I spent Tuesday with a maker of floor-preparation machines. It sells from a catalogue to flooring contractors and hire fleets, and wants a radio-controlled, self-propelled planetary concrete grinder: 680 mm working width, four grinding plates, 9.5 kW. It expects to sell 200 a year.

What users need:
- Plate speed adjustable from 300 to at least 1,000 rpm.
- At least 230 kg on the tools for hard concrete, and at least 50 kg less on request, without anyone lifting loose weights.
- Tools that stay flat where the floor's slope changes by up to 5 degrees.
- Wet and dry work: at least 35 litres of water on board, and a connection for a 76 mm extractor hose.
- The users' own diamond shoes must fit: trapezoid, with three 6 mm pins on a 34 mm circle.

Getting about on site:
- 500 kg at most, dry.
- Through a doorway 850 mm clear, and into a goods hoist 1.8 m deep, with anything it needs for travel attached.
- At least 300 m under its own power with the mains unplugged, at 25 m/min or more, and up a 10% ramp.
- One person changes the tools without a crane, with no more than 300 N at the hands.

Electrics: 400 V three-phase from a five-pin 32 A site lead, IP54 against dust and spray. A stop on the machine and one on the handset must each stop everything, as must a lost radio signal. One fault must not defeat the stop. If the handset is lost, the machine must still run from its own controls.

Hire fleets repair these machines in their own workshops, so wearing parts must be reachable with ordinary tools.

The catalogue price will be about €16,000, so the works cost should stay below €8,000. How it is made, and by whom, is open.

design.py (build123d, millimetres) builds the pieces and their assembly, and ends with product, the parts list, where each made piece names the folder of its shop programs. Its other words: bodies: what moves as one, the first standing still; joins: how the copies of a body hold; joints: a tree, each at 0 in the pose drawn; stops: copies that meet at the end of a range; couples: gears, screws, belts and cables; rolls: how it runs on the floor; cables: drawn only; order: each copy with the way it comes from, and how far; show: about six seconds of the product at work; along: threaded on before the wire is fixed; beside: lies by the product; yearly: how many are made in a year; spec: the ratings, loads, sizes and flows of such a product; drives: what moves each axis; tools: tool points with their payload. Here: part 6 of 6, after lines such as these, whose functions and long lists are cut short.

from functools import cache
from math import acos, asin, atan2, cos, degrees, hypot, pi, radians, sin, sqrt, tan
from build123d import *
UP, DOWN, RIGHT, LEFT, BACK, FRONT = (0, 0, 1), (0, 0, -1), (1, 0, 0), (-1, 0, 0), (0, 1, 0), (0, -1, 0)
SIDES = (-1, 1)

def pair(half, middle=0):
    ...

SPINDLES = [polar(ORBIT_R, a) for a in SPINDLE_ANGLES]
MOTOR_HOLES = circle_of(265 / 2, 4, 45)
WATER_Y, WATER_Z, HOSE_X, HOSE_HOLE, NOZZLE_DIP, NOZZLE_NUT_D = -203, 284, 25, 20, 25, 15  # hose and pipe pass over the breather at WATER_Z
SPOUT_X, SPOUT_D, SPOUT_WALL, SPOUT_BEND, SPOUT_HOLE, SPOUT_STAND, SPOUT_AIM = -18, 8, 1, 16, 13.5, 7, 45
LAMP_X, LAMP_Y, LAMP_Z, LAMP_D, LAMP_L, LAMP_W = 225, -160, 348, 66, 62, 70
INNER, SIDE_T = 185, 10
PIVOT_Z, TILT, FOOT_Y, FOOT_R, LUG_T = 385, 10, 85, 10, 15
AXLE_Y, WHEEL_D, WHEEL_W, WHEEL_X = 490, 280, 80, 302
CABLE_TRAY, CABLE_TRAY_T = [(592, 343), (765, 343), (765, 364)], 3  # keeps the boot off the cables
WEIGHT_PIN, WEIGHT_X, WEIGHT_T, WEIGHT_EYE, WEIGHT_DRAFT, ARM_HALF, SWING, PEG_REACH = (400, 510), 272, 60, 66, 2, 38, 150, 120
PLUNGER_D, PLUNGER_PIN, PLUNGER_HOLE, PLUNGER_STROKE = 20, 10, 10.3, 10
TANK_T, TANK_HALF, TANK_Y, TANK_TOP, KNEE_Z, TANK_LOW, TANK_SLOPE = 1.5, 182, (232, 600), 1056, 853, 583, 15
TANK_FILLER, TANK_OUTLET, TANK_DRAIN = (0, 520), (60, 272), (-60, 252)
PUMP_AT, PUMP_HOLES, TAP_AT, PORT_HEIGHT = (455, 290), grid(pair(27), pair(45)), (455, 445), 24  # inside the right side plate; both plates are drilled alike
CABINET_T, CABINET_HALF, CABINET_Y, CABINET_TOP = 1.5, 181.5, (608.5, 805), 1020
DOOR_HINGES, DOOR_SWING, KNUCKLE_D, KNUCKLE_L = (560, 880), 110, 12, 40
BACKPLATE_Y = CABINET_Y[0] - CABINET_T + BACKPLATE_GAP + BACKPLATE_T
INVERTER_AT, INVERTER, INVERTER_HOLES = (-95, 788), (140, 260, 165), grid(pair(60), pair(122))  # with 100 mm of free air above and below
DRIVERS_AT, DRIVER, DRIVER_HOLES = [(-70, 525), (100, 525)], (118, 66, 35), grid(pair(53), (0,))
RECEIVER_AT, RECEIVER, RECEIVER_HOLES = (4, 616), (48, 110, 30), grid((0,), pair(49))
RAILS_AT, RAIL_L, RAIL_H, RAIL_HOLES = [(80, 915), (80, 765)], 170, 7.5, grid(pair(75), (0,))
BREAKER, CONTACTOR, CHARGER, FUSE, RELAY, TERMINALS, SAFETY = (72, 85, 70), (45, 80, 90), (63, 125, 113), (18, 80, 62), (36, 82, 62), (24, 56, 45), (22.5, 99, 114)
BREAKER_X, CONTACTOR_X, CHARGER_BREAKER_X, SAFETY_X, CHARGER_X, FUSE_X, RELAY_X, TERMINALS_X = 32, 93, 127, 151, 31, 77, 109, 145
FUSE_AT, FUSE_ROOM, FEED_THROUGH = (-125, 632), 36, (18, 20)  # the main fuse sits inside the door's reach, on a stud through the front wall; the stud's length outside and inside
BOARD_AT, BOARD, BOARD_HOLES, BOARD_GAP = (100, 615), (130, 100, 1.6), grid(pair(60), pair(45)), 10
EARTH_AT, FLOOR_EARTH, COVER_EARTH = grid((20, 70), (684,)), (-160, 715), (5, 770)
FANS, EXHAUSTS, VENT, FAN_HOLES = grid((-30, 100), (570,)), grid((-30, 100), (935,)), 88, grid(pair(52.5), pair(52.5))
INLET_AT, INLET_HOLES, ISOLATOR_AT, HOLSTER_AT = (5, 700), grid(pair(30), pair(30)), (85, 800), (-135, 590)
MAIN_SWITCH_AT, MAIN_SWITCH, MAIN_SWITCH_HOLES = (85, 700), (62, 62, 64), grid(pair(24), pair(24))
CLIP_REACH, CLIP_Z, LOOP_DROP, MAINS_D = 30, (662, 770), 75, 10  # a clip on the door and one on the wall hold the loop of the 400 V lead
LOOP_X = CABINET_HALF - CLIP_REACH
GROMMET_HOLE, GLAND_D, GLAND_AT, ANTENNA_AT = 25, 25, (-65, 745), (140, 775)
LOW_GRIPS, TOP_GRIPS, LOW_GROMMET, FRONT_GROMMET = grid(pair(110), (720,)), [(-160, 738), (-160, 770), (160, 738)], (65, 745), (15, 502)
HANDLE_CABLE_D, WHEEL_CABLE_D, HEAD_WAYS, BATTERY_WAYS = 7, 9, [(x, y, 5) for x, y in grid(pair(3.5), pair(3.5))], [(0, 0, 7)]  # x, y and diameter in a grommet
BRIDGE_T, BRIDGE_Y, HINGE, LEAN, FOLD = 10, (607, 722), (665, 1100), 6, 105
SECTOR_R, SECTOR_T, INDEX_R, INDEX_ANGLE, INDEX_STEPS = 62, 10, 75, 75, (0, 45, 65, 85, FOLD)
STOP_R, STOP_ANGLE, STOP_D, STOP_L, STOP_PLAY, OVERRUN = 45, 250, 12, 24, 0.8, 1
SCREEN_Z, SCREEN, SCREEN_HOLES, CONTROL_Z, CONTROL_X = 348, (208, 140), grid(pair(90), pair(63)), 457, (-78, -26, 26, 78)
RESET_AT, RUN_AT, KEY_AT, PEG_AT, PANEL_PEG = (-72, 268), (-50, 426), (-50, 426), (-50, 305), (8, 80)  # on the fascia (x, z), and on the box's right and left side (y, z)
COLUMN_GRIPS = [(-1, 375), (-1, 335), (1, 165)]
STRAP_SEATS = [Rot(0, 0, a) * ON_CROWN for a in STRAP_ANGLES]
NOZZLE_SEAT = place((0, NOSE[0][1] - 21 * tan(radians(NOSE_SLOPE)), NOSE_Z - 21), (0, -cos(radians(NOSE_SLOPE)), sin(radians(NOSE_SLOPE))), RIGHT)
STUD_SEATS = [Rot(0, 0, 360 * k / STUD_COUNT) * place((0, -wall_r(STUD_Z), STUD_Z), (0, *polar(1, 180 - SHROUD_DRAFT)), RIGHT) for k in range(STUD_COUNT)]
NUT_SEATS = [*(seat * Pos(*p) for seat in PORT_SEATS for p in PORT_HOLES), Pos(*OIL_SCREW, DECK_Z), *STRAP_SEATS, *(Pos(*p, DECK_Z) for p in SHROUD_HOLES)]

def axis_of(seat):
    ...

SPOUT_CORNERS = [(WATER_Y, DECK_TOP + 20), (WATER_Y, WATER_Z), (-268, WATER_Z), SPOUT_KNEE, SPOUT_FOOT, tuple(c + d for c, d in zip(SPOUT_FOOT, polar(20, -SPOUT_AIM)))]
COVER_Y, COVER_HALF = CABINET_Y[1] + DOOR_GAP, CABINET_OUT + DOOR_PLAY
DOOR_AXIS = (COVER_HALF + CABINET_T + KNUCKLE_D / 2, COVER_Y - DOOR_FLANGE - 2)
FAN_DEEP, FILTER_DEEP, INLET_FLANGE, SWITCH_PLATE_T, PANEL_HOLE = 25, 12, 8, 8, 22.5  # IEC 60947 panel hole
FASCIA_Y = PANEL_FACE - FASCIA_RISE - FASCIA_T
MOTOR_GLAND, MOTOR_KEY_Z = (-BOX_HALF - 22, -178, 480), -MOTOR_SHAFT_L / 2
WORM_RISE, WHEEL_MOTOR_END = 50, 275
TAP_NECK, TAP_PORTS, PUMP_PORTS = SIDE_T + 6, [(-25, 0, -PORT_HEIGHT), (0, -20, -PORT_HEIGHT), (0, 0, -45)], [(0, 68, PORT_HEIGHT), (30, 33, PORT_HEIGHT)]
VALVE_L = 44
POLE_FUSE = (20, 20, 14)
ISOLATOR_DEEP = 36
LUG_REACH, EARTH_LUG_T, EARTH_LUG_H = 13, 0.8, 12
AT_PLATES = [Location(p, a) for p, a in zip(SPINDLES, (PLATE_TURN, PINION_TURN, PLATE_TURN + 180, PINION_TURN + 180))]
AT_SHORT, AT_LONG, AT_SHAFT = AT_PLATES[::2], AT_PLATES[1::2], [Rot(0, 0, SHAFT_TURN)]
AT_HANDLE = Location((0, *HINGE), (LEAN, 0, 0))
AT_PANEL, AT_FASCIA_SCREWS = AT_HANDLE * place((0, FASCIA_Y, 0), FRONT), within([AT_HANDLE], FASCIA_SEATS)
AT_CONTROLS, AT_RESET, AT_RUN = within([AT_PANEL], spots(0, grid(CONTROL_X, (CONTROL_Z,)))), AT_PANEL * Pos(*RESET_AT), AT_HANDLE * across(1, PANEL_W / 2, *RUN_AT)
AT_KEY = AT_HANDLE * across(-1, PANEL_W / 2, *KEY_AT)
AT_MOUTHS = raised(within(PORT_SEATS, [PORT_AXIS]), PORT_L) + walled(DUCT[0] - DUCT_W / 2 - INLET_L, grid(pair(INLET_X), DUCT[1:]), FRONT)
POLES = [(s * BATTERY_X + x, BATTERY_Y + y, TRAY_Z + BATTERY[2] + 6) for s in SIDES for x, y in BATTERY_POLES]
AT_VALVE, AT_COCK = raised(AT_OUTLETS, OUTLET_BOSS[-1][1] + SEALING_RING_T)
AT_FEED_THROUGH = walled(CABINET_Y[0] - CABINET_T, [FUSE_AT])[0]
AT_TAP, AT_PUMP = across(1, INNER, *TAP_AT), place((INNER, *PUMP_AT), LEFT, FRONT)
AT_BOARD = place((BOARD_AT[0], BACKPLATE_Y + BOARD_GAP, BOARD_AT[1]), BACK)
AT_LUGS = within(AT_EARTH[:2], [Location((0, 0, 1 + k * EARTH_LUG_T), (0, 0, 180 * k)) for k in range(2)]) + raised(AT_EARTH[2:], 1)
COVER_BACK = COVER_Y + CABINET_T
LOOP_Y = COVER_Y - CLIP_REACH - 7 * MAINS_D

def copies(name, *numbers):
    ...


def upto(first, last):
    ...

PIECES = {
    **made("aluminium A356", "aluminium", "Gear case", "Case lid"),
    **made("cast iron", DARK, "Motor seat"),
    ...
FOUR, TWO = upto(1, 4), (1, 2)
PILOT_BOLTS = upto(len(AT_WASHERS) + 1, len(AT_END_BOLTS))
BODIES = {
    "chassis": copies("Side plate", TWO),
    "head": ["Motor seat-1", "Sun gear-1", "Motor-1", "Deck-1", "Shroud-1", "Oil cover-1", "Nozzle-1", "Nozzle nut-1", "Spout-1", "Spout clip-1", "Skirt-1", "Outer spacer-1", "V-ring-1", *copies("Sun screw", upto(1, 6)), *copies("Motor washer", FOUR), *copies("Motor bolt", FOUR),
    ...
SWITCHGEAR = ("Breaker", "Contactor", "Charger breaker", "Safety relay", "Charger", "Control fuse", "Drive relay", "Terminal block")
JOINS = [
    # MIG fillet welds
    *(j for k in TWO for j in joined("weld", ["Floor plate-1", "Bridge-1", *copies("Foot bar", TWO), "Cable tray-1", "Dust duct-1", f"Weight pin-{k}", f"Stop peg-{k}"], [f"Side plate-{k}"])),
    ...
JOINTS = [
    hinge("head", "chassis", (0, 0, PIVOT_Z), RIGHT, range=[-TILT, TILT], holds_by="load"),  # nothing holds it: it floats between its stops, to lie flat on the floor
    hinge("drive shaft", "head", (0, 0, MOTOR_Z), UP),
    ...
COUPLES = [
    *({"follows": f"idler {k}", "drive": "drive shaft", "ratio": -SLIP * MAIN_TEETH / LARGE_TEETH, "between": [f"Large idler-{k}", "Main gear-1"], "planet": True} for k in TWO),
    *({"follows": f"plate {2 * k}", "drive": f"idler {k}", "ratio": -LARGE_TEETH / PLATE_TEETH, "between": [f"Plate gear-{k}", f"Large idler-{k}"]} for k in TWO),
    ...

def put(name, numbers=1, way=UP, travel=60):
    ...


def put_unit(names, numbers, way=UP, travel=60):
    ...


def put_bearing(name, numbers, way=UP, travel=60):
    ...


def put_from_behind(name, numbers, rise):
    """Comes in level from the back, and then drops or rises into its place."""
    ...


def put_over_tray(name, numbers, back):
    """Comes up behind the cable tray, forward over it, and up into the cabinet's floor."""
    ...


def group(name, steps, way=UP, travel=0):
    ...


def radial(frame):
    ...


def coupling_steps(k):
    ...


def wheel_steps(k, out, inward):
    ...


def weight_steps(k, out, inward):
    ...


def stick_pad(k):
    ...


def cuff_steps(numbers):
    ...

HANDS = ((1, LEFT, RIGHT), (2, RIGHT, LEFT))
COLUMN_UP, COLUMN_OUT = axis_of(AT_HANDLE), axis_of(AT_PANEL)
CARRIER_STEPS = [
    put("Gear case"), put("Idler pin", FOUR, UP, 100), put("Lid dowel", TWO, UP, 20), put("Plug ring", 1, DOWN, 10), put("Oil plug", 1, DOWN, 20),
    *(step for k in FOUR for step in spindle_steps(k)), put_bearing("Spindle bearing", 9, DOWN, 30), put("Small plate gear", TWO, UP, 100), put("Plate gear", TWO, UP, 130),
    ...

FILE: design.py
HEAD_STEPS = [
    *CARRIER_STEPS,
    *group("seat", [put("Motor seat"), put_bearing("Main bearing", 2, DOWN, 80), put("Outer spacer", 1, DOWN), put("Inner spacer", 1, DOWN), put_bearing("Main bearing", 1, DOWN, 35), put("V-ring", 1, DOWN, 45),
                    *group("hood", [put("Hood"), put("Hood seal", 1, DOWN, 10), put("Grease nipple", TWO, UP, 20), put("Bulkhead nut", TWO, DOWN, 20)], DOWN, 30), put("Sun gear", 1, DOWN, 50), put("Sun screw", upto(1, 6), DOWN, 40)], UP, 130),
    put("Hub lock nut", 1, UP, 40), put("Hood screw", upto(1, 8), UP, 20), put("Hood grommet", 1, UP, 20), put("Filler ring", 2, UP, 10), put("Breather", 1, UP, 160),
    put("Dust ring", FOUR, DOWN, 35), *(put("End key", k, radial(f), 10) for k, f in enumerate(AT_PLATES, 1)), put("Drive flange", FOUR, DOWN, 30),
    put("Centring pilot", FOUR, DOWN, 12), put("Lock washer", PILOT_BOLTS, DOWN, 25), put("End bolt", PILOT_BOLTS, DOWN, 45),
    *(step for k in FOUR for step in coupling_steps(k)),
    *group("shroud", [
        put("Shroud"), *(put("Shroud nut", k, -axis_of(seat), 10) for k, seat in enumerate(NUT_SEATS, 1)), put("Nozzle nut", 1, -axis_of(NOZZLE_SEAT), 10),
        *group("deck", [put("Deck"), put("Pivot lug", TWO, UP, 20), put("Pivot bush", 1, RIGHT, 20), put("Pivot bush", 2, LEFT, 20)], UP, 30), put("Shroud screw", upto(1, 6), UP, 20), put("Port gasket", TWO, UP, 20),
        *(step for k in TWO for step in group(f"port {k}", [put("Port flange", k), put("Port tube", k, UP, 20)], UP, 100)), put("Oil cover", 1, UP, 20), put("Shroud bolt", upto(1, 9), UP, 20), *cuff_steps(TWO),
        *group("spout", [put("Spout"), {"put": ["Spout clip-1"], "along": "Spout-1"}], DOWN, 60),
        *(step for k, seat in enumerate(STUD_SEATS, 1) for step in (put("Skirt stud", k, axis_of(seat), 20), put("Stud nut", k, -axis_of(seat), 15))),
        put("Nozzle", 1, axis_of(NOZZLE_SEAT), 25), *group("skirt", [put("Skirt"), put("Skirt strap", FOUR, UP, 60)], UP, 400),
        *(step for k, seat in enumerate(STRAP_SEATS, 1) for step in (put("Strap plate", k, axis_of(seat), 10), put("Shroud bolt", 9 + k, axis_of(seat), 20))),
        put("Lamp bracket", TWO, UP, 20), put("Lamp screw", FOUR, UP, 20), put_unit(("Lamp", "Lamp lens"), TWO, FRONT, 70), put("Lamp screw", (5, 7), LEFT, 15), put("Lamp screw", (6, 8), RIGHT, 15)], UP, 340),
    put("Deck screw", upto(1, 8), UP, 30),
    *group("motor", [put_unit(("Motor", "Motor shaft"), 1), put("Motor key", 1, radial(AT_SHAFT[0]), 10), put("Motor coupling hub", 1, DOWN, 40), put("Set screw", 2, radial(AT_SHAFT[0]), 20)], UP, 200),
    *({"put": [f"Motor washer-{k}"], "path": [[0, 0, 5], [x / 2, y / 2, 0]]} for k, (x, y) in enumerate(MOTOR_HOLES, 1)),
    *({"put": [f"Motor bolt-{k}"], "path": [[0, 0, 36], [x / 2, y / 2, 0]]} for k, (x, y) in enumerate(MOTOR_HOLES, 1)),
]
CHASSIS_STEPS = [
    put("Side plate", 1), put("Floor plate", 1, RIGHT, 20), put("Cable tray", 1, RIGHT, 20), *group("duct", [put("Dust duct"), put("Duct inlet", TWO, FRONT, 20), put("Duct outlet", 1, BACK, 20)], RIGHT, 20),
    *group("bridge", [put("Bridge"), put("Hinge lug", TWO, UP, 20)], RIGHT, 20), put("Side plate", 2, RIGHT, 20), put("Foot bar", TWO, RIGHT, 400),
    *(put(name, numbers, out, 20) for k, out, _ in HANDS for name, numbers in (("Weight pin", k), ("Stop peg", k), ("Tube plug", (k, 2 + k)))),
    put("Cable cleat", 1, RIGHT, 20), put("Cable cleat", 2, RIGHT, 20), put("Cleat screw", TWO, RIGHT, 55),
    *(step for hand in HANDS for step in wheel_steps(*hand)), *cuff_steps((3, 4)),
    put("Water tap", 1, LEFT, 40), put("Control nut", 6, RIGHT, 30), put("Water pump", 1, LEFT, 20), {"put": copies("Pump screw", FOUR), "path": [[-55, 0, 0], [0, -250, 0]]},
]
GEAR_STEPS = [
    put("Backplate"), put("DIN rail", TWO, BACK, 20), put("Rail screw", FOUR, BACK, 20), *(put(name, 1, BACK, 20) for name in SWITCHGEAR),
    put("Inverter", 1, BACK, 20), put("Inverter screw", FOUR, BACK, 20), put("Wheel driver", TWO, BACK, 20), put("Receiver", 1, BACK, 20), put("Driver screw", upto(1, 6), BACK, 20),
    put("Earth stud", TWO, FRONT, 20), put("Earth lock washer", TWO, BACK, 20), put("Earth lug", (1, 3), BACK, 20), put("Earth lug", (2, 4), BACK, 20), put("Earth nut", TWO, BACK, 20),
    put("Board post", FOUR, BACK, 20), put("Control board", 1, BACK, 20), put("Board screw", FOUR, BACK, 20),
]
CABINET_STEPS = [
    put("Cabinet"), put("Tie nut", TWO, DOWN, 10), put("Standoff", FOUR, FRONT, 15), put("Cabinet side", 1, LEFT, 20), put("Cabinet side", 2, RIGHT, 20),
    *group("frame", [put("Cabinet frame"), put("Door post", TWO, FRONT, 10)], BACK, 20), put("Door hinge pin", TWO, RIGHT, 20), put("Battery grommet", 1, FRONT, 10), put("Antenna", 1, UP, 20), put("Bulkhead nut", 3, DOWN, 20),
    put("Feed-through", 1, FRONT, 25), put("Control nut", 8, BACK, 25),
]
COVER_STEPS = [
    put("Cabinet cover"), put("Holster", 1, BACK, 20), put("Door hinge socket", TWO, RIGHT, 20), put("Door seal", 1, FRONT, 30),
    put("Fan", TWO, FRONT, 20), put("Air filter", FOUR, BACK, 20), put("Fan screw", upto(1, 8), BACK, 50), put("Filter screw", upto(1, 8), BACK, 25), put("Fan nut", upto(1, 16), FRONT, 15),
    put("Mains inlet", 1, BACK, 40), put("Inlet screw", FOUR, BACK, 20), put("Inlet nut", FOUR, FRONT, 15), put("Battery isolator", 1, FRONT, 40), put("Control nut", 5, BACK, 40),
    put("Main switch", 1, FRONT, 20), put("Switch handle", 1, BACK, 20), put("Switch screw", FOUR, BACK, 20), put("Cable clip", 1, FRONT, 10),
    put("Cover earth stud", 1, BACK, 20), put("Earth lock washer", 4, FRONT, 15), put("Earth lug", 6, FRONT, 15), put("Earth nut", 4, FRONT, 15),
]
TANK_STEPS = [
    put("Tank back"), put("Outlet boss", TWO, DOWN, 20), put("Tank bracket", TWO, DOWN, 20), put("Left tank side", 1, LEFT, 20), put("Right tank side", 1, RIGHT, 20), put("Tank front", 1, (0, -1, 1), 30),
    put("Left tank shoulder", 1, (-1, -0.5, 0.5), 20), put("Right tank shoulder", 1, (1, -0.5, 0.5), 20), put("Filler neck", 1, UP, 20), *(put(name, k, axis_of(AT_VALVE), 20) for name, k in (("Valve ring", TWO), ("Water valve", 1), ("Drain cock", 1))), put("Filler cap", 1, UP, 20),
]
HANDLE_STEPS = [
    put("Column"), put("Column liner", 1, -COLUMN_OUT, 70), put("Hinge bar", 1, RIGHT, 250), put("Sector", 1, LEFT, 20), put("Sector", 2, RIGHT, 20), put("Panel base", 1, COLUMN_OUT, 20),
    put("Column back", 1, -COLUMN_OUT, 20), put("Column cap", 1, COLUMN_UP, 20), put("Column foot", 1, -COLUMN_UP, 20),
    *group("box", [put("Panel box"), *(put("Fascia nut", k, -axis_of(seat), 10) for k, seat in enumerate(AT_FASCIA_SCREWS, 1)), put("Left panel side", 1, LEFT, 20), put("Right panel side", 1, RIGHT, 20),
                   put("Panel peg", 1, LEFT, 10)], COLUMN_OUT, 60),
    put("Cord grip", (4, 5), LEFT, 10), put("Cord grip", 6, RIGHT, 10), put("Fascia seal", 1, COLUMN_OUT, 10), put("Run button", 1, RIGHT, 45), {"put": ["Control nut-7"], "path": [[-50, 0, 0], list(COLUMN_OUT * 80)]},
    put("Key switch", 1, LEFT, 45), {"put": ["Control nut-9"], "path": [[50, 0, 0], list(COLUMN_OUT * 80)]},
    *group("panel", [put("Fascia"), put("Screen", 1, COLUMN_OUT, 40), put("Screen screw", FOUR, -COLUMN_OUT, 20), put("Speed dial", TWO, COLUMN_OUT, 45), put("Stop button", 1, COLUMN_OUT, 45),
                     put("Mode switch", 1, COLUMN_OUT, 45), put("Control nut", FOUR, -COLUMN_OUT, 45), put("Reset button", 1, COLUMN_OUT, 25), put("Bulkhead nut", 4, -COLUMN_OUT, 25)], COLUMN_OUT, 60),
    *(put("Fascia screw", k, axis_of(seat), 15) for k, seat in enumerate(AT_FASCIA_SCREWS, 1)), put("Bar saddle", 1, COLUMN_UP, 20), put("Saddle screw", FOUR, COLUMN_UP, 30),
    put("Handlebar", 1, COLUMN_UP, 30), put("Bar clamp", 1, COLUMN_UP, 30), put("Clamp screw", FOUR, COLUMN_UP, 60),
]
JACK_STEPS = [put("Jack arm"), put("Jack plate", 1, FRONT, 20), put("Jack hook", 1, DOWN, 20), put("Jack hook", 2, UP, 80), put_unit(("Jack", "Jack leg"), 1, BACK, 20), put("Jack bolt", 1, FRONT, 45), put("Jack nut", 1, BACK, 40)]
# The chassis is welded and coated, and its wheels are fitted, before it is lowered over the head.
# The door is hung on its pins standing open, and is wired so. Fascia, skirt, guard, motor and gearmotors each come off alone. The tank is drained and lifts out with the handle lowered, and the batteries after it.
ORDER = [
    *HEAD_STEPS, *group("chassis", CHASSIS_STEPS, UP, 850),
    *(step for k, out, inward in HANDS for step in (put("Pivot pin", k, out, 60), {"put": [f"Pivot nut-{k}"], "path": [[27 * inward[0], 0, 0], [0, 110, 0]]}, put("Buffer", (k, 2 + k), out, 60))),
    put("Guard", 1, FRONT, 450), *(put(name, upto(3 * k - 2, 3 * k), *way) for k, out, inward in HANDS for name, way in (("Guard washer", (out, 10)), ("Guard screw", (out, 40)), ("Guard nut", (inward, 16)))),
    put("Battery tray", 1, UP, 700), stick_pad(7), stick_pad(8), put("Battery", 1, UP, 700), stick_pad(9), put("Battery", 2, UP, 700),
    *(step for k in TWO for step in group(f"strap {k}", [put("Battery strap", k), *map(stick_pad, upto(3 * k - 2, 3 * k))], UP, 700)), put("Strap screw", FOUR, UP, 20),
    *group("cabinet", CABINET_STEPS, BACK, 220),
    put_from_behind("Floor screw", FOUR, 80), put("Tie shim", TWO, BACK, 50), put("Tie screw", TWO, UP, 25), put("Grommet", 1, DOWN, 10), put_over_tray("Wheel cord grip", TWO, 90), put("Cord grip", (1, 2, 3), UP, 10),
    put_over_tray("Gland", 1, 90), put("Gland nut", 1, UP, 15), put_over_tray("Earth stud", 3, 72), *(put_from_behind(name, k, 80) for name, k in (("Earth lock washer", 3), ("Earth lug", 5), ("Earth nut", 3))),
    *group("gear", GEAR_STEPS, BACK, 220), put("Backplate screw", FOUR, BACK, 20), put("Battery fuse", 1, BACK, 20), {"put": ["Cable clip-2"], "path": [[-20, 0, 0], [0, 200, 0]]},
    {"group": "door", "steps": COVER_STEPS}, {"put": ["@door"], "turn": {"at": [*DOOR_AXIS, 0], "axis": list(DOWN), "angle": 90}, "from": list(UP), "travel": 30},
    put("Door washer", TWO, BACK, 10), put("Door screw", TWO, BACK, 15),
    *group("tank", TANK_STEPS, UP, 620), put("Tank screw", TWO, LEFT, 20), put("Tank screw", (3, 4), RIGHT, 20),
    *group("handle", HANDLE_STEPS, UP, 120), *(put(name, k, out, travel) for k, out, _ in HANDS for name, travel in (("Hinge screw", 45), ("Stop dowel", 90))), put_unit(("Plunger body", "Plunger pin"), 3, RIGHT, 26),
    *(step for hand in HANDS for step in weight_steps(*hand)),
    put("Remote", 1, UP, 110), *group("jack", JACK_STEPS, BACK, 400),
]


# ---------------------------------------------------------------- Cables and hoses
def lead(d, *way, finish="black rubber", bend=3.3):
    """A cable round corners; a body's name comes before the corners that it holds."""
    corners, body = [], "chassis"
    for item in way:
        body = item if isinstance(item, str) else body
        corners += [] if isinstance(item, str) else [(body, Vector(item))]
    heads = [(q - p).normalized() for (_, p), (_, q) in zip(corners, corners[1:])]
    through = [[*corners[0], heads[0]]]
    for (body, p), a, b in zip(corners[1:], heads, heads[1:]):
        back = bend * d * tan(radians(a.get_angle(b)) / 2)
        through += [[body, p - a * back, a], [body, p + b * back, b]]
    through.append([*corners[-1], heads[-1]])
    return {"d": d, "finish": finish, "through": [[body, [round(v, 2) for v in p], [round(v, 4) for v in head]] for body, p, head in through]}


def jumper(d, a, b, y=745, finish="black rubber"):
    """From one terminal to another, in front of the gear."""
    return lead(d, a, (a[0], y, a[2]), (b[0], y, b[2]), b, finish=finish)


def terminal(row, x, size, end):
    return (x, BACKPLATE_Y + 0.7 * size[2], RAILS_AT[row][1] + end * (size[1] / 4 + 11))


def point(frame, *p):
    return tuple((frame * Pos(*p)).position)


def leaving(frame, port, way):
    """A hose's first straight."""
    return point(frame, *port), point(frame, *(Vector(port) + Vector(way) * 30))


def front_of(at, size, dx=0, dz=0):
    return (at[0] + dx, BACKPLATE_Y + size[2], at[1] + dz)


BOARD_PLUGS = {**{name: (x, -38) for name, x in dict(fan=-50, contactor=-37, relay=-23, supply=-8, stop=8, valve=23, lamps=36, pump=49).items()},
               **{name: (-45 + 18 * k, 38) for k, name in enumerate(("receiver", "left driver", "right driver", "inverter", "screen", "dials"))}}
PLUG = {name: point(AT_BOARD, *p, BOARD[2]) for name, p in BOARD_PLUGS.items()}
INVERTER_SIDE, INVERTER_LOW, INLET_BACK = INVERTER_AT[0] + INVERTER[0] / 2, INVERTER_AT[1] - INVERTER[1] / 2 + 15, COVER_BACK - 24
INLET_EARTH, ISOLATOR_POSTS = (INLET_AT[0] - 12, INLET_BACK, INLET_AT[1] - 14), [(ISOLATOR_AT[0], COVER_Y - ISOLATOR_DEEP, z) for z in pair(10, ISOLATOR_AT[1])]
SWITCH_IN, SWITCH_OUT = ((x, COVER_Y - deep, MAIN_SWITCH_AT[1]) for x, deep in zip(pair(MAIN_SWITCH[0] / 2, MAIN_SWITCH_AT[0]), (57, CLIP_REACH)))
FAN_LEADS, FUSED = [(x + 52, COVER_Y - FAN_DEEP, z + 40) for x, z in FANS], [point(AT_FEED_THROUGH, x, 0, FEED_THROUGH[1] + POLE_FUSE[2]) for x in (4, -5)]
RELAY_FEED, MAINS_FEED, EARTH_WIRE, LIVE_WIRE, WATER_HOSE = terminal(1, RELAY_X + 8, RELAY, 1), terminal(0, BREAKER_X, BREAKER, 1), "#5aa02c plastic", "red plastic", "#2f6fb8 plastic"
CHARGER_PLUS, SAFETY_LOW = terminal(1, CHARGER_X - 16, CHARGER, -1), [terminal(0, SAFETY_X + dx, SAFETY, -1) for dx in (-7, 0, 7)]
EARTH_LUGS, UNDER_DUCT, WHEEL_MOTOR_Y = [point(frame, LUG_REACH, 0, EARTH_LUG_H) for frame in AT_LUGS], CABLE_TRAY[0][1] + 8, AXLE_Y + WORM_RISE + 43


def out_of(start, y):
    return start, (start[0], y, start[2])


def from_door(d, start, x, drop, *onward, **more):
    """Runs along the door to x, and hangs there in a loop, so that the door opens with everything wired."""
    _, y, z = start[-1]
    return lead(d, "door", *start, (x, y, z), (x, y, z - drop), "chassis", (x, y - 7 * d, z - drop), *onward, **more)


def to_battery(inside, y, pole):
    """From that y inside the cabinet, through the front grommet, and down onto a pole."""
    (x, z), (px, py, pz) = FRONT_GROMMET, pole
    return (x, inside, z), (x, y, z), (px, y, z), (px, y, pz + 24), (px, py, pz + 24), pole


def wheel_lead(k):
    x, y = LOW_GRIPS[k]
    return lead(WHEEL_CABLE_D, *out_of(front_of((x, DRIVERS_AT[k][1]), DRIVER, 0, 15), y), (x, y, UNDER_DUCT), (x, WHEEL_MOTOR_Y, UNDER_DUCT))


def along_tray(plug, k):
    """Down through way k of the floor's grommet, and forward under the duct."""
    dx, dy, _ = HEAD_WAYS[k]
    x, y, lane = LOW_GROMMET[0] + dx, LOW_GROMMET[1] - dy, 2 + 7 * k
    return *out_of(PLUG[plug], y), (x, y, 560), (x, y, UNDER_DUCT), (lane, 560, UNDER_DUCT), (lane, 470, UNDER_DUCT)


def up_to_handle(start, k, *inside):
    (x, y), (s, z) = TOP_GRIPS[k], COLUMN_GRIPS[k]
    riser = [*out_of(start, min(y, 752)), (start[0], min(y, 752), 986), (x, y, 986)] if s < 0 else [start, (x, y, start[2])]
    return lead(HANDLE_CABLE_D, *riser, (x, y, 1060), "handle", *(point(AT_HANDLE, *p) for p in ((s * (178 if k == 1 else 200), 20 if s < 0 else 50, z - 70), (s * 162, 0, z), *inside)))


def to_control(k):
    return (CONTROL_X[k], 0, CONTROL_Z), (CONTROL_X[k], FASCIA_Y + 38, CONTROL_Z)


def dust_hose(k):
    port, inlet = AT_MOUTHS[k], AT_MOUTHS[k + 2]
    return {"d": 56, "finish": "#4a4640 plastic", "through": [["head", list(port.position), list(axis_of(port))], ["chassis", list(inlet.position), list(BACK)]]}


# Supply rails
#   400 V three-phase, 20 A: inlet -> lockable main switch -> 32 A breaker with leakage trip -> contactor -> 11 kW inverter -> main motor (4 x 4 mm2, screened).   230 V, 1.2 A: breaker -> 6 A breaker -> charger.
#   Earth: inlet -> door's stud and backplate's studs -> inverter and main motor, charger, and the stud through cabinet and chassis.
#   24 V, 42 A at full drive: two 12 V batteries in series -> 200 mm of double-insulated lead -> 60 A fuse inside the cabinet -> isolator -> drive relay -> two wheel drivers (30 A, 60 A peak), in 10 mm2. The return is the terminal block.
#   The 8 A charger joins at that fuse, ahead of the isolator: with the isolator off the batteries charge and nothing can start. It covers the 7 A that creeping and the controls draw while grinding.
#   24 V, 2.8 A: 6 A fuse -> control board -> safety relay, contactor and relay coils, lamps, water valve, pump, fans, receiver and screen.   5 V, 0.1 A: the board's regulator -> its logic and the dials.
# Each wheel driver has one cable to its gearmotor: three phases, Hall sensors and the brake. The board commands the inverter and both drivers over Modbus.
# The stop has two channels, which the safety relay tests for shorts to each other and to the supply. Each runs through one of the receiver's two stop relays
# and one contact of the stop button, and at "local" also through one contact of the hold-to-run button. When the remote is lost, one pole of the key switch bridges the receiver's relay in each channel;
# the mode switch feeds that pole only at "local", so at "remote" the key does nothing. The safety relay's first contact feeds the contactor's coil and its second the drive relay's; the other two feed the safe-torque-off
# inputs of the inverter and both drivers. A stop, a lost signal or a released button opens all four, and the brakes close. They close again only when the reset button is pressed and let go,
# and the mirror contacts of contactor and drive relay show that both had opened. The remote runs on its own cells, and has no lead.
# The supply cable is clamped in the cleat on the left horn, with slack to the inlet, so that its drag goes into the chassis.
# Water: tank -> solenoid valve -> tap -> spout at the front of the shroud, up to 1.5 l/min by gravity; the tap's free branch -> pump -> mist nozzle, at 3 bar. A cock drains the tank by hand.
# Cores that share a sheath are one cable; plugs, hose unions, lugs on the power leads, and the ties that hold cables to chassis, deck and door are not drawn
CABLES = [
    lead(MAINS_D, "door", *out_of((INLET_AT[0], INLET_BACK, INLET_AT[1]), SWITCH_IN[1]), SWITCH_IN),
    from_door(MAINS_D, [SWITCH_OUT], LOOP_X, LOOP_DROP, (LOOP_X, LOOP_Y, 800), (122, 765, MAINS_FEED[2]), *out_of(MAINS_FEED, 765)[::-1]),
    lead(4, "door", *out_of(INLET_EARTH, 765), *out_of(EARTH_LUGS[5], 765)[::-1], finish=EARTH_WIRE),
    from_door(4, out_of(INLET_EARTH, 738), 128, 100, (128, 710, EARTH_AT[0][1]), *out_of(EARTH_LUGS[2], 710)[::-1], finish=EARTH_WIRE),
    lead(4, *out_of(EARTH_LUGS[1], 690), (INVERTER_SIDE, 690, EARTH_AT[0][1]), finish=EARTH_WIRE),
    jumper(4, EARTH_LUGS[3], terminal(1, CHARGER_X + 25, CHARGER, -1), 718, EARTH_WIRE),
    lead(4, *out_of(EARTH_LUGS[0], 680), (EARTH_LUGS[0][0], 680, 600), (*EARTH_LUGS[4][:2], 600), EARTH_LUGS[4], finish=EARTH_WIRE),
    jumper(MAINS_D, terminal(0, BREAKER_X, BREAKER, -1), terminal(0, CONTACTOR_X, CONTACTOR, 1), 735),
    lead(MAINS_D, *out_of(terminal(0, CONTACTOR_X, CONTACTOR, -1), 760), (INVERTER_SIDE, 760, terminal(0, 0, CONTACTOR, -1)[2])),
    lead(14, (*GLAND_AT, INVERTER_LOW), (*GLAND_AT, UNDER_DUCT), (-15, 560, UNDER_DUCT), (-15, 440, UNDER_DUCT), (-45, 310, 425), "head", (-120, 190, MOTOR_GLAND[2]), (-170, 70, MOTOR_GLAND[2]), (-170, -90, MOTOR_GLAND[2]),
         (-140, *MOTOR_GLAND[1:]), MOTOR_GLAND),
    jumper(6, terminal(0, BREAKER_X - 24, BREAKER, -1), terminal(0, CHARGER_BREAKER_X, FUSE, 1), 722),
    jumper(6, terminal(0, CHARGER_BREAKER_X, FUSE, -1), terminal(1, CHARGER_X, CHARGER, 1), 728),
    lead(5, *out_of(CHARGER_PLUS, 730), (CHARGER_PLUS[0], 730, FUSE_AT[1]), *out_of(FUSED[1], 730)[::-1], finish=LIVE_WIRE),
    lead(7, POLES[0], (*POLES[0][:2], FUSE_AT[1]), point(AT_FEED_THROUGH, 0, 0, -FEED_THROUGH[0]), finish=LIVE_WIRE),
    jumper(5, terminal(1, CHARGER_X + 5, CHARGER, -1), terminal(1, TERMINALS_X, TERMINALS, -1), 740),
    lead(7, POLES[1], (*POLES[1][:2], POLES[1][2] + 24), (*POLES[2][:2], POLES[2][2] + 24), POLES[2]),
    from_door(7, out_of(ISOLATOR_POSTS[0], 749), 134, 110, (134, 700, FUSE_AT[1]), *out_of(FUSED[0], 700)[::-1], finish=LIVE_WIRE),
    lead(7, *out_of(terminal(1, TERMINALS_X - 6, TERMINALS, -1), 690), (TERMINALS_X - 6, 690, 630), (FRONT_GROMMET[0], 690, 600), *to_battery(690, 574, POLES[3])),
    from_door(7, out_of(ISOLATOR_POSTS[1], 749), 142, 120, *out_of(RELAY_FEED, 700)[::-1], finish=LIVE_WIRE),
    *(jumper(7, terminal(1, RELAY_X + dx, RELAY, -1), front_of(at, DRIVER, 30, 12), 715, LIVE_WIRE) for at, dx in zip(DRIVERS_AT, (-10, 0))),
    *(jumper(7, terminal(1, TERMINALS_X + 6, TERMINALS, -1), front_of(at, DRIVER, 30, -8), 724) for at in DRIVERS_AT),
    *(wheel_lead(k) for k in range(2)),
    jumper(4, RELAY_FEED, terminal(1, FUSE_X, FUSE, 1), 700, LIVE_WIRE),
    jumper(3, terminal(1, FUSE_X, FUSE, -1), PLUG["supply"], 708, LIVE_WIRE),
    jumper(3, terminal(1, TERMINALS_X, TERMINALS, 1), PLUG["supply"], 700),
    jumper(4, PLUG["contactor"], terminal(0, CONTACTOR_X + 15, CONTACTOR, -1), 740),
    jumper(4, PLUG["relay"], terminal(1, RELAY_X + 12, RELAY, -1), 692),
    from_door(3, out_of(FAN_LEADS[1], 770), 122, 80, (122, 749, PLUG["fan"][2]), *out_of(PLUG["fan"], 749)[::-1]),
    lead(3, "door", *out_of(FAN_LEADS[0], 774), *out_of(FAN_LEADS[1], 774)[::-1]),
    jumper(5, PLUG["receiver"], front_of(RECEIVER_AT, RECEIVER, 0, -25), 675),
    lead(3, *out_of(front_of(RECEIVER_AT, RECEIVER, -16, 25), 672), (-12, 672, 985), (*ANTENNA_AT, 985), (*ANTENNA_AT, CABINET_TOP - 10)),
    *(jumper(5, PLUG[f"{side} driver"], front_of(at, DRIVER, -22, -8), 684) for side, at in zip(("left", "right"), DRIVERS_AT)),
    lead(5, *out_of(PLUG["inverter"], 730), (-42, 730, 610), (-42, 730, INVERTER_LOW)),
    up_to_handle(PLUG["screen"], 0, (-40, 0, COLUMN_GRIPS[0][1]), (-40, FASCIA_Y + 30, COLUMN_GRIPS[0][1])),
    up_to_handle(PLUG["dials"], 1, (CONTROL_X[1], 0, COLUMN_GRIPS[1][1]), *to_control(1)),
    up_to_handle(terminal(0, SAFETY_X + 7, SAFETY, 1), 2, (CONTROL_X[2], 0, COLUMN_GRIPS[2][1]), *to_control(2)),
    jumper(5, PLUG["stop"], SAFETY_LOW[0], 738),
    jumper(5, front_of(RECEIVER_AT, RECEIVER, 12, 25), SAFETY_LOW[2], 740),
    jumper(4, terminal(0, SAFETY_X - 6, SAFETY, 1), terminal(0, CONTACTOR_X + 15, CONTACTOR, 1), 730),
    jumper(4, SAFETY_LOW[1], terminal(1, RELAY_X - 10, RELAY, 1), 724),
    lead(4, *out_of(SAFETY_LOW[1], 750), (INVERTER_SIDE, 750, SAFETY_LOW[1][2])),
    jumper(4, SAFETY_LOW[1], front_of(DRIVERS_AT[1], DRIVER, -26, 12), 734),
    jumper(4, front_of(DRIVERS_AT[1], DRIVER, -38, 12), front_of(DRIVERS_AT[0], DRIVER, 40, 12), 692),
    lead(4, "handle", point(AT_RUN, 0, 0, -38), *(point(AT_HANDLE, *p) for p in ((50, *RUN_AT), (50, 0, RUN_AT[1]), *to_control(3)))),
    lead(4, "handle", point(AT_KEY, 0, 0, -38), *(point(AT_HANDLE, *p) for p in ((-50, *KEY_AT), (-50, 0, KEY_AT[1]), *to_control(3)))),
    lead(4, "handle", point(AT_RESET, 0, 0, -20), *(point(AT_HANDLE, *p) for p in ((RESET_AT[0], -39, RESET_AT[1]), (RESET_AT[0], -39, 310), (RESET_AT[0], 0, 310), *to_control(2)))),
    *(lead(4, "handle", *(point(AT_HANDLE, *p) for p in (*to_control(a)[::-1], *to_control(b)))) for a, b in ((1, 0), (1, 3), (2, 3))),
    *(lead(5, *along_tray("lamps", k), (2 + 7 * k, 340, 410), "head", (s * 45, 250, 325), (s * 110, 175, 332), (s * 168, 70, 332), (s * 168, -106, 332), (s * LAMP_X, -106, LAMP_Z), (s * LAMP_X, LAMP_Y + LAMP_L / 2, LAMP_Z))
      for k, s in enumerate(SIDES)),
    lead(5, *along_tray("valve", 2), (16, 340, 420), (-20, 284, 470), point(AT_VALVE, 80, 0, 22), point(AT_VALVE, 48, 0, 22)),
    lead(5, *along_tray("pump", 3), point(AT_PUMP, 0, -25, 90), point(AT_PUMP, 0, -25, 44.5)),
    lead(8, point(AT_VALVE, 0, 0, VALVE_L), point(AT_VALVE, 0, 0, VALVE_L + 25), (TANK_OUTLET[0], 296, 452), (INNER - PORT_HEIGHT, 310, 452), *leaving(AT_TAP, TAP_PORTS[0], LEFT)[::-1], finish=WATER_HOSE),
    lead(8, point(AT_TAP, *TAP_PORTS[1]), point(AT_PUMP, *PUMP_PORTS[0]), finish=WATER_HOSE),
    lead(8, *leaving(AT_TAP, TAP_PORTS[2], DOWN), (110, 400, 458), (95, 290, 420), "head", (104, 175, 357), (158, 70, 357), (158, -98, 357), (SPOUT_X, WATER_Y, 357), (SPOUT_X, *SPOUT_CORNERS[0]), finish=WATER_HOSE),
    lead(8, *leaving(AT_PUMP, PUMP_PORTS[1], RIGHT), "head", (75, 260, 345), (110, 170, 345), (162, 70, 345), (162, -100, 345), (HOSE_X, WATER_Y, 345), (HOSE_X, WATER_Y, WATER_Z), (HOSE_X, -250, WATER_Z),
         point(NOZZLE_SEAT, 0, 0, -38), point(NOZZLE_SEAT, 0, 0, -16), finish=WATER_HOSE),
    *(dust_hose(k) for k in range(2)),
]

product = {
    "name": "Remote-controlled planetary floor grinder, 680 mm",
    "yearly": 200,
    "pieces": PIECES,
    "bodies": BODIES,
    "joins": JOINS,
    "joints": JOINTS,
    "couples": COUPLES,
    "stops": [
        *({"joint": "head", "at": at, "between": ["Deck-1", "Side plate-1"]} for at in (-TILT, TILT)),
        *({"joint": f"{side} weight", "at": at, "between": [f"Weight-{k}", f"Buffer-{n}"]} for k, side in zip(TWO, ("left", "right")) for at, n in ((0, k), (SWING, 2 + k))),
        *({"joint": "handle", "at": at, "between": ["Sector-1", "Stop dowel-1"]} for at in (-OVERRUN, FOLD + OVERRUN)),
        {"joint": "door", "at": DOOR_SWING, "between": ["Door hinge socket-1", "Door hinge pin-1"]},
    ],
    "drives": [
        {"joint": "drive shaft", "by": ["Motor-1", "Motor shaft-1"], "rated": 62, "peak": 100, "speed": 1680 * 6, "brake": False},
        *({"joint": f"{side} wheel", "by": [f"Gearmotor-{k}", f"Gearmotor output-{k}"], "rated": 70, "peak": 140, "speed": 36 * 6, "brake": True} for k, side in zip(TWO, ("left", "right"))),
    ],
    # A grinder carries nothing: its tools bear the head's weight on the floor
    "tools": [{"on": "Tool plate-1", "at": [*SPINDLES[0], 0], "payload_kg": 0}],
    # The wheels push the head, which slides on its tools; each wheel turns on its own to steer
    "rolls": {"along": list(FRONT), "wheels": [["left wheel", "Tyre-1"], ["right wheel", "Tyre-2"]]},
    "beside": ["Jack-1", "Jack leg-1", "Jack arm-1", "Jack plate-1", *copies("Jack hook", TWO)],
    "cables": CABLES,
    "order": ORDER,
    "show": [
        {"move": {"index pin": PLUNGER_STROKE}, "seconds": 0.3},
        {"move": {"handle": INDEX_STEPS[3], "left weight": SWING, "right weight": SWING}, "seconds": 1.4},
        {"move": {"index pin": 0, "left weight": 0, "right weight": 0}, "seconds": 1},
        {"light": True, "move": {"drive shaft": 1800, "roll": 500}, "seconds": 3.5, "steady": True},
    ],
    "spec": {"grams": 440000, "volts": 400, "watts": 9500, "ip": 54,
             "flows": [{"of": "water", "bar": 0.05, "in": [*TANK_FILLER, TANK_TOP - 20], "out": list(point(AT_VALVE, 0, 0, VALVE_L - 2)), "bore": 5}]},
}
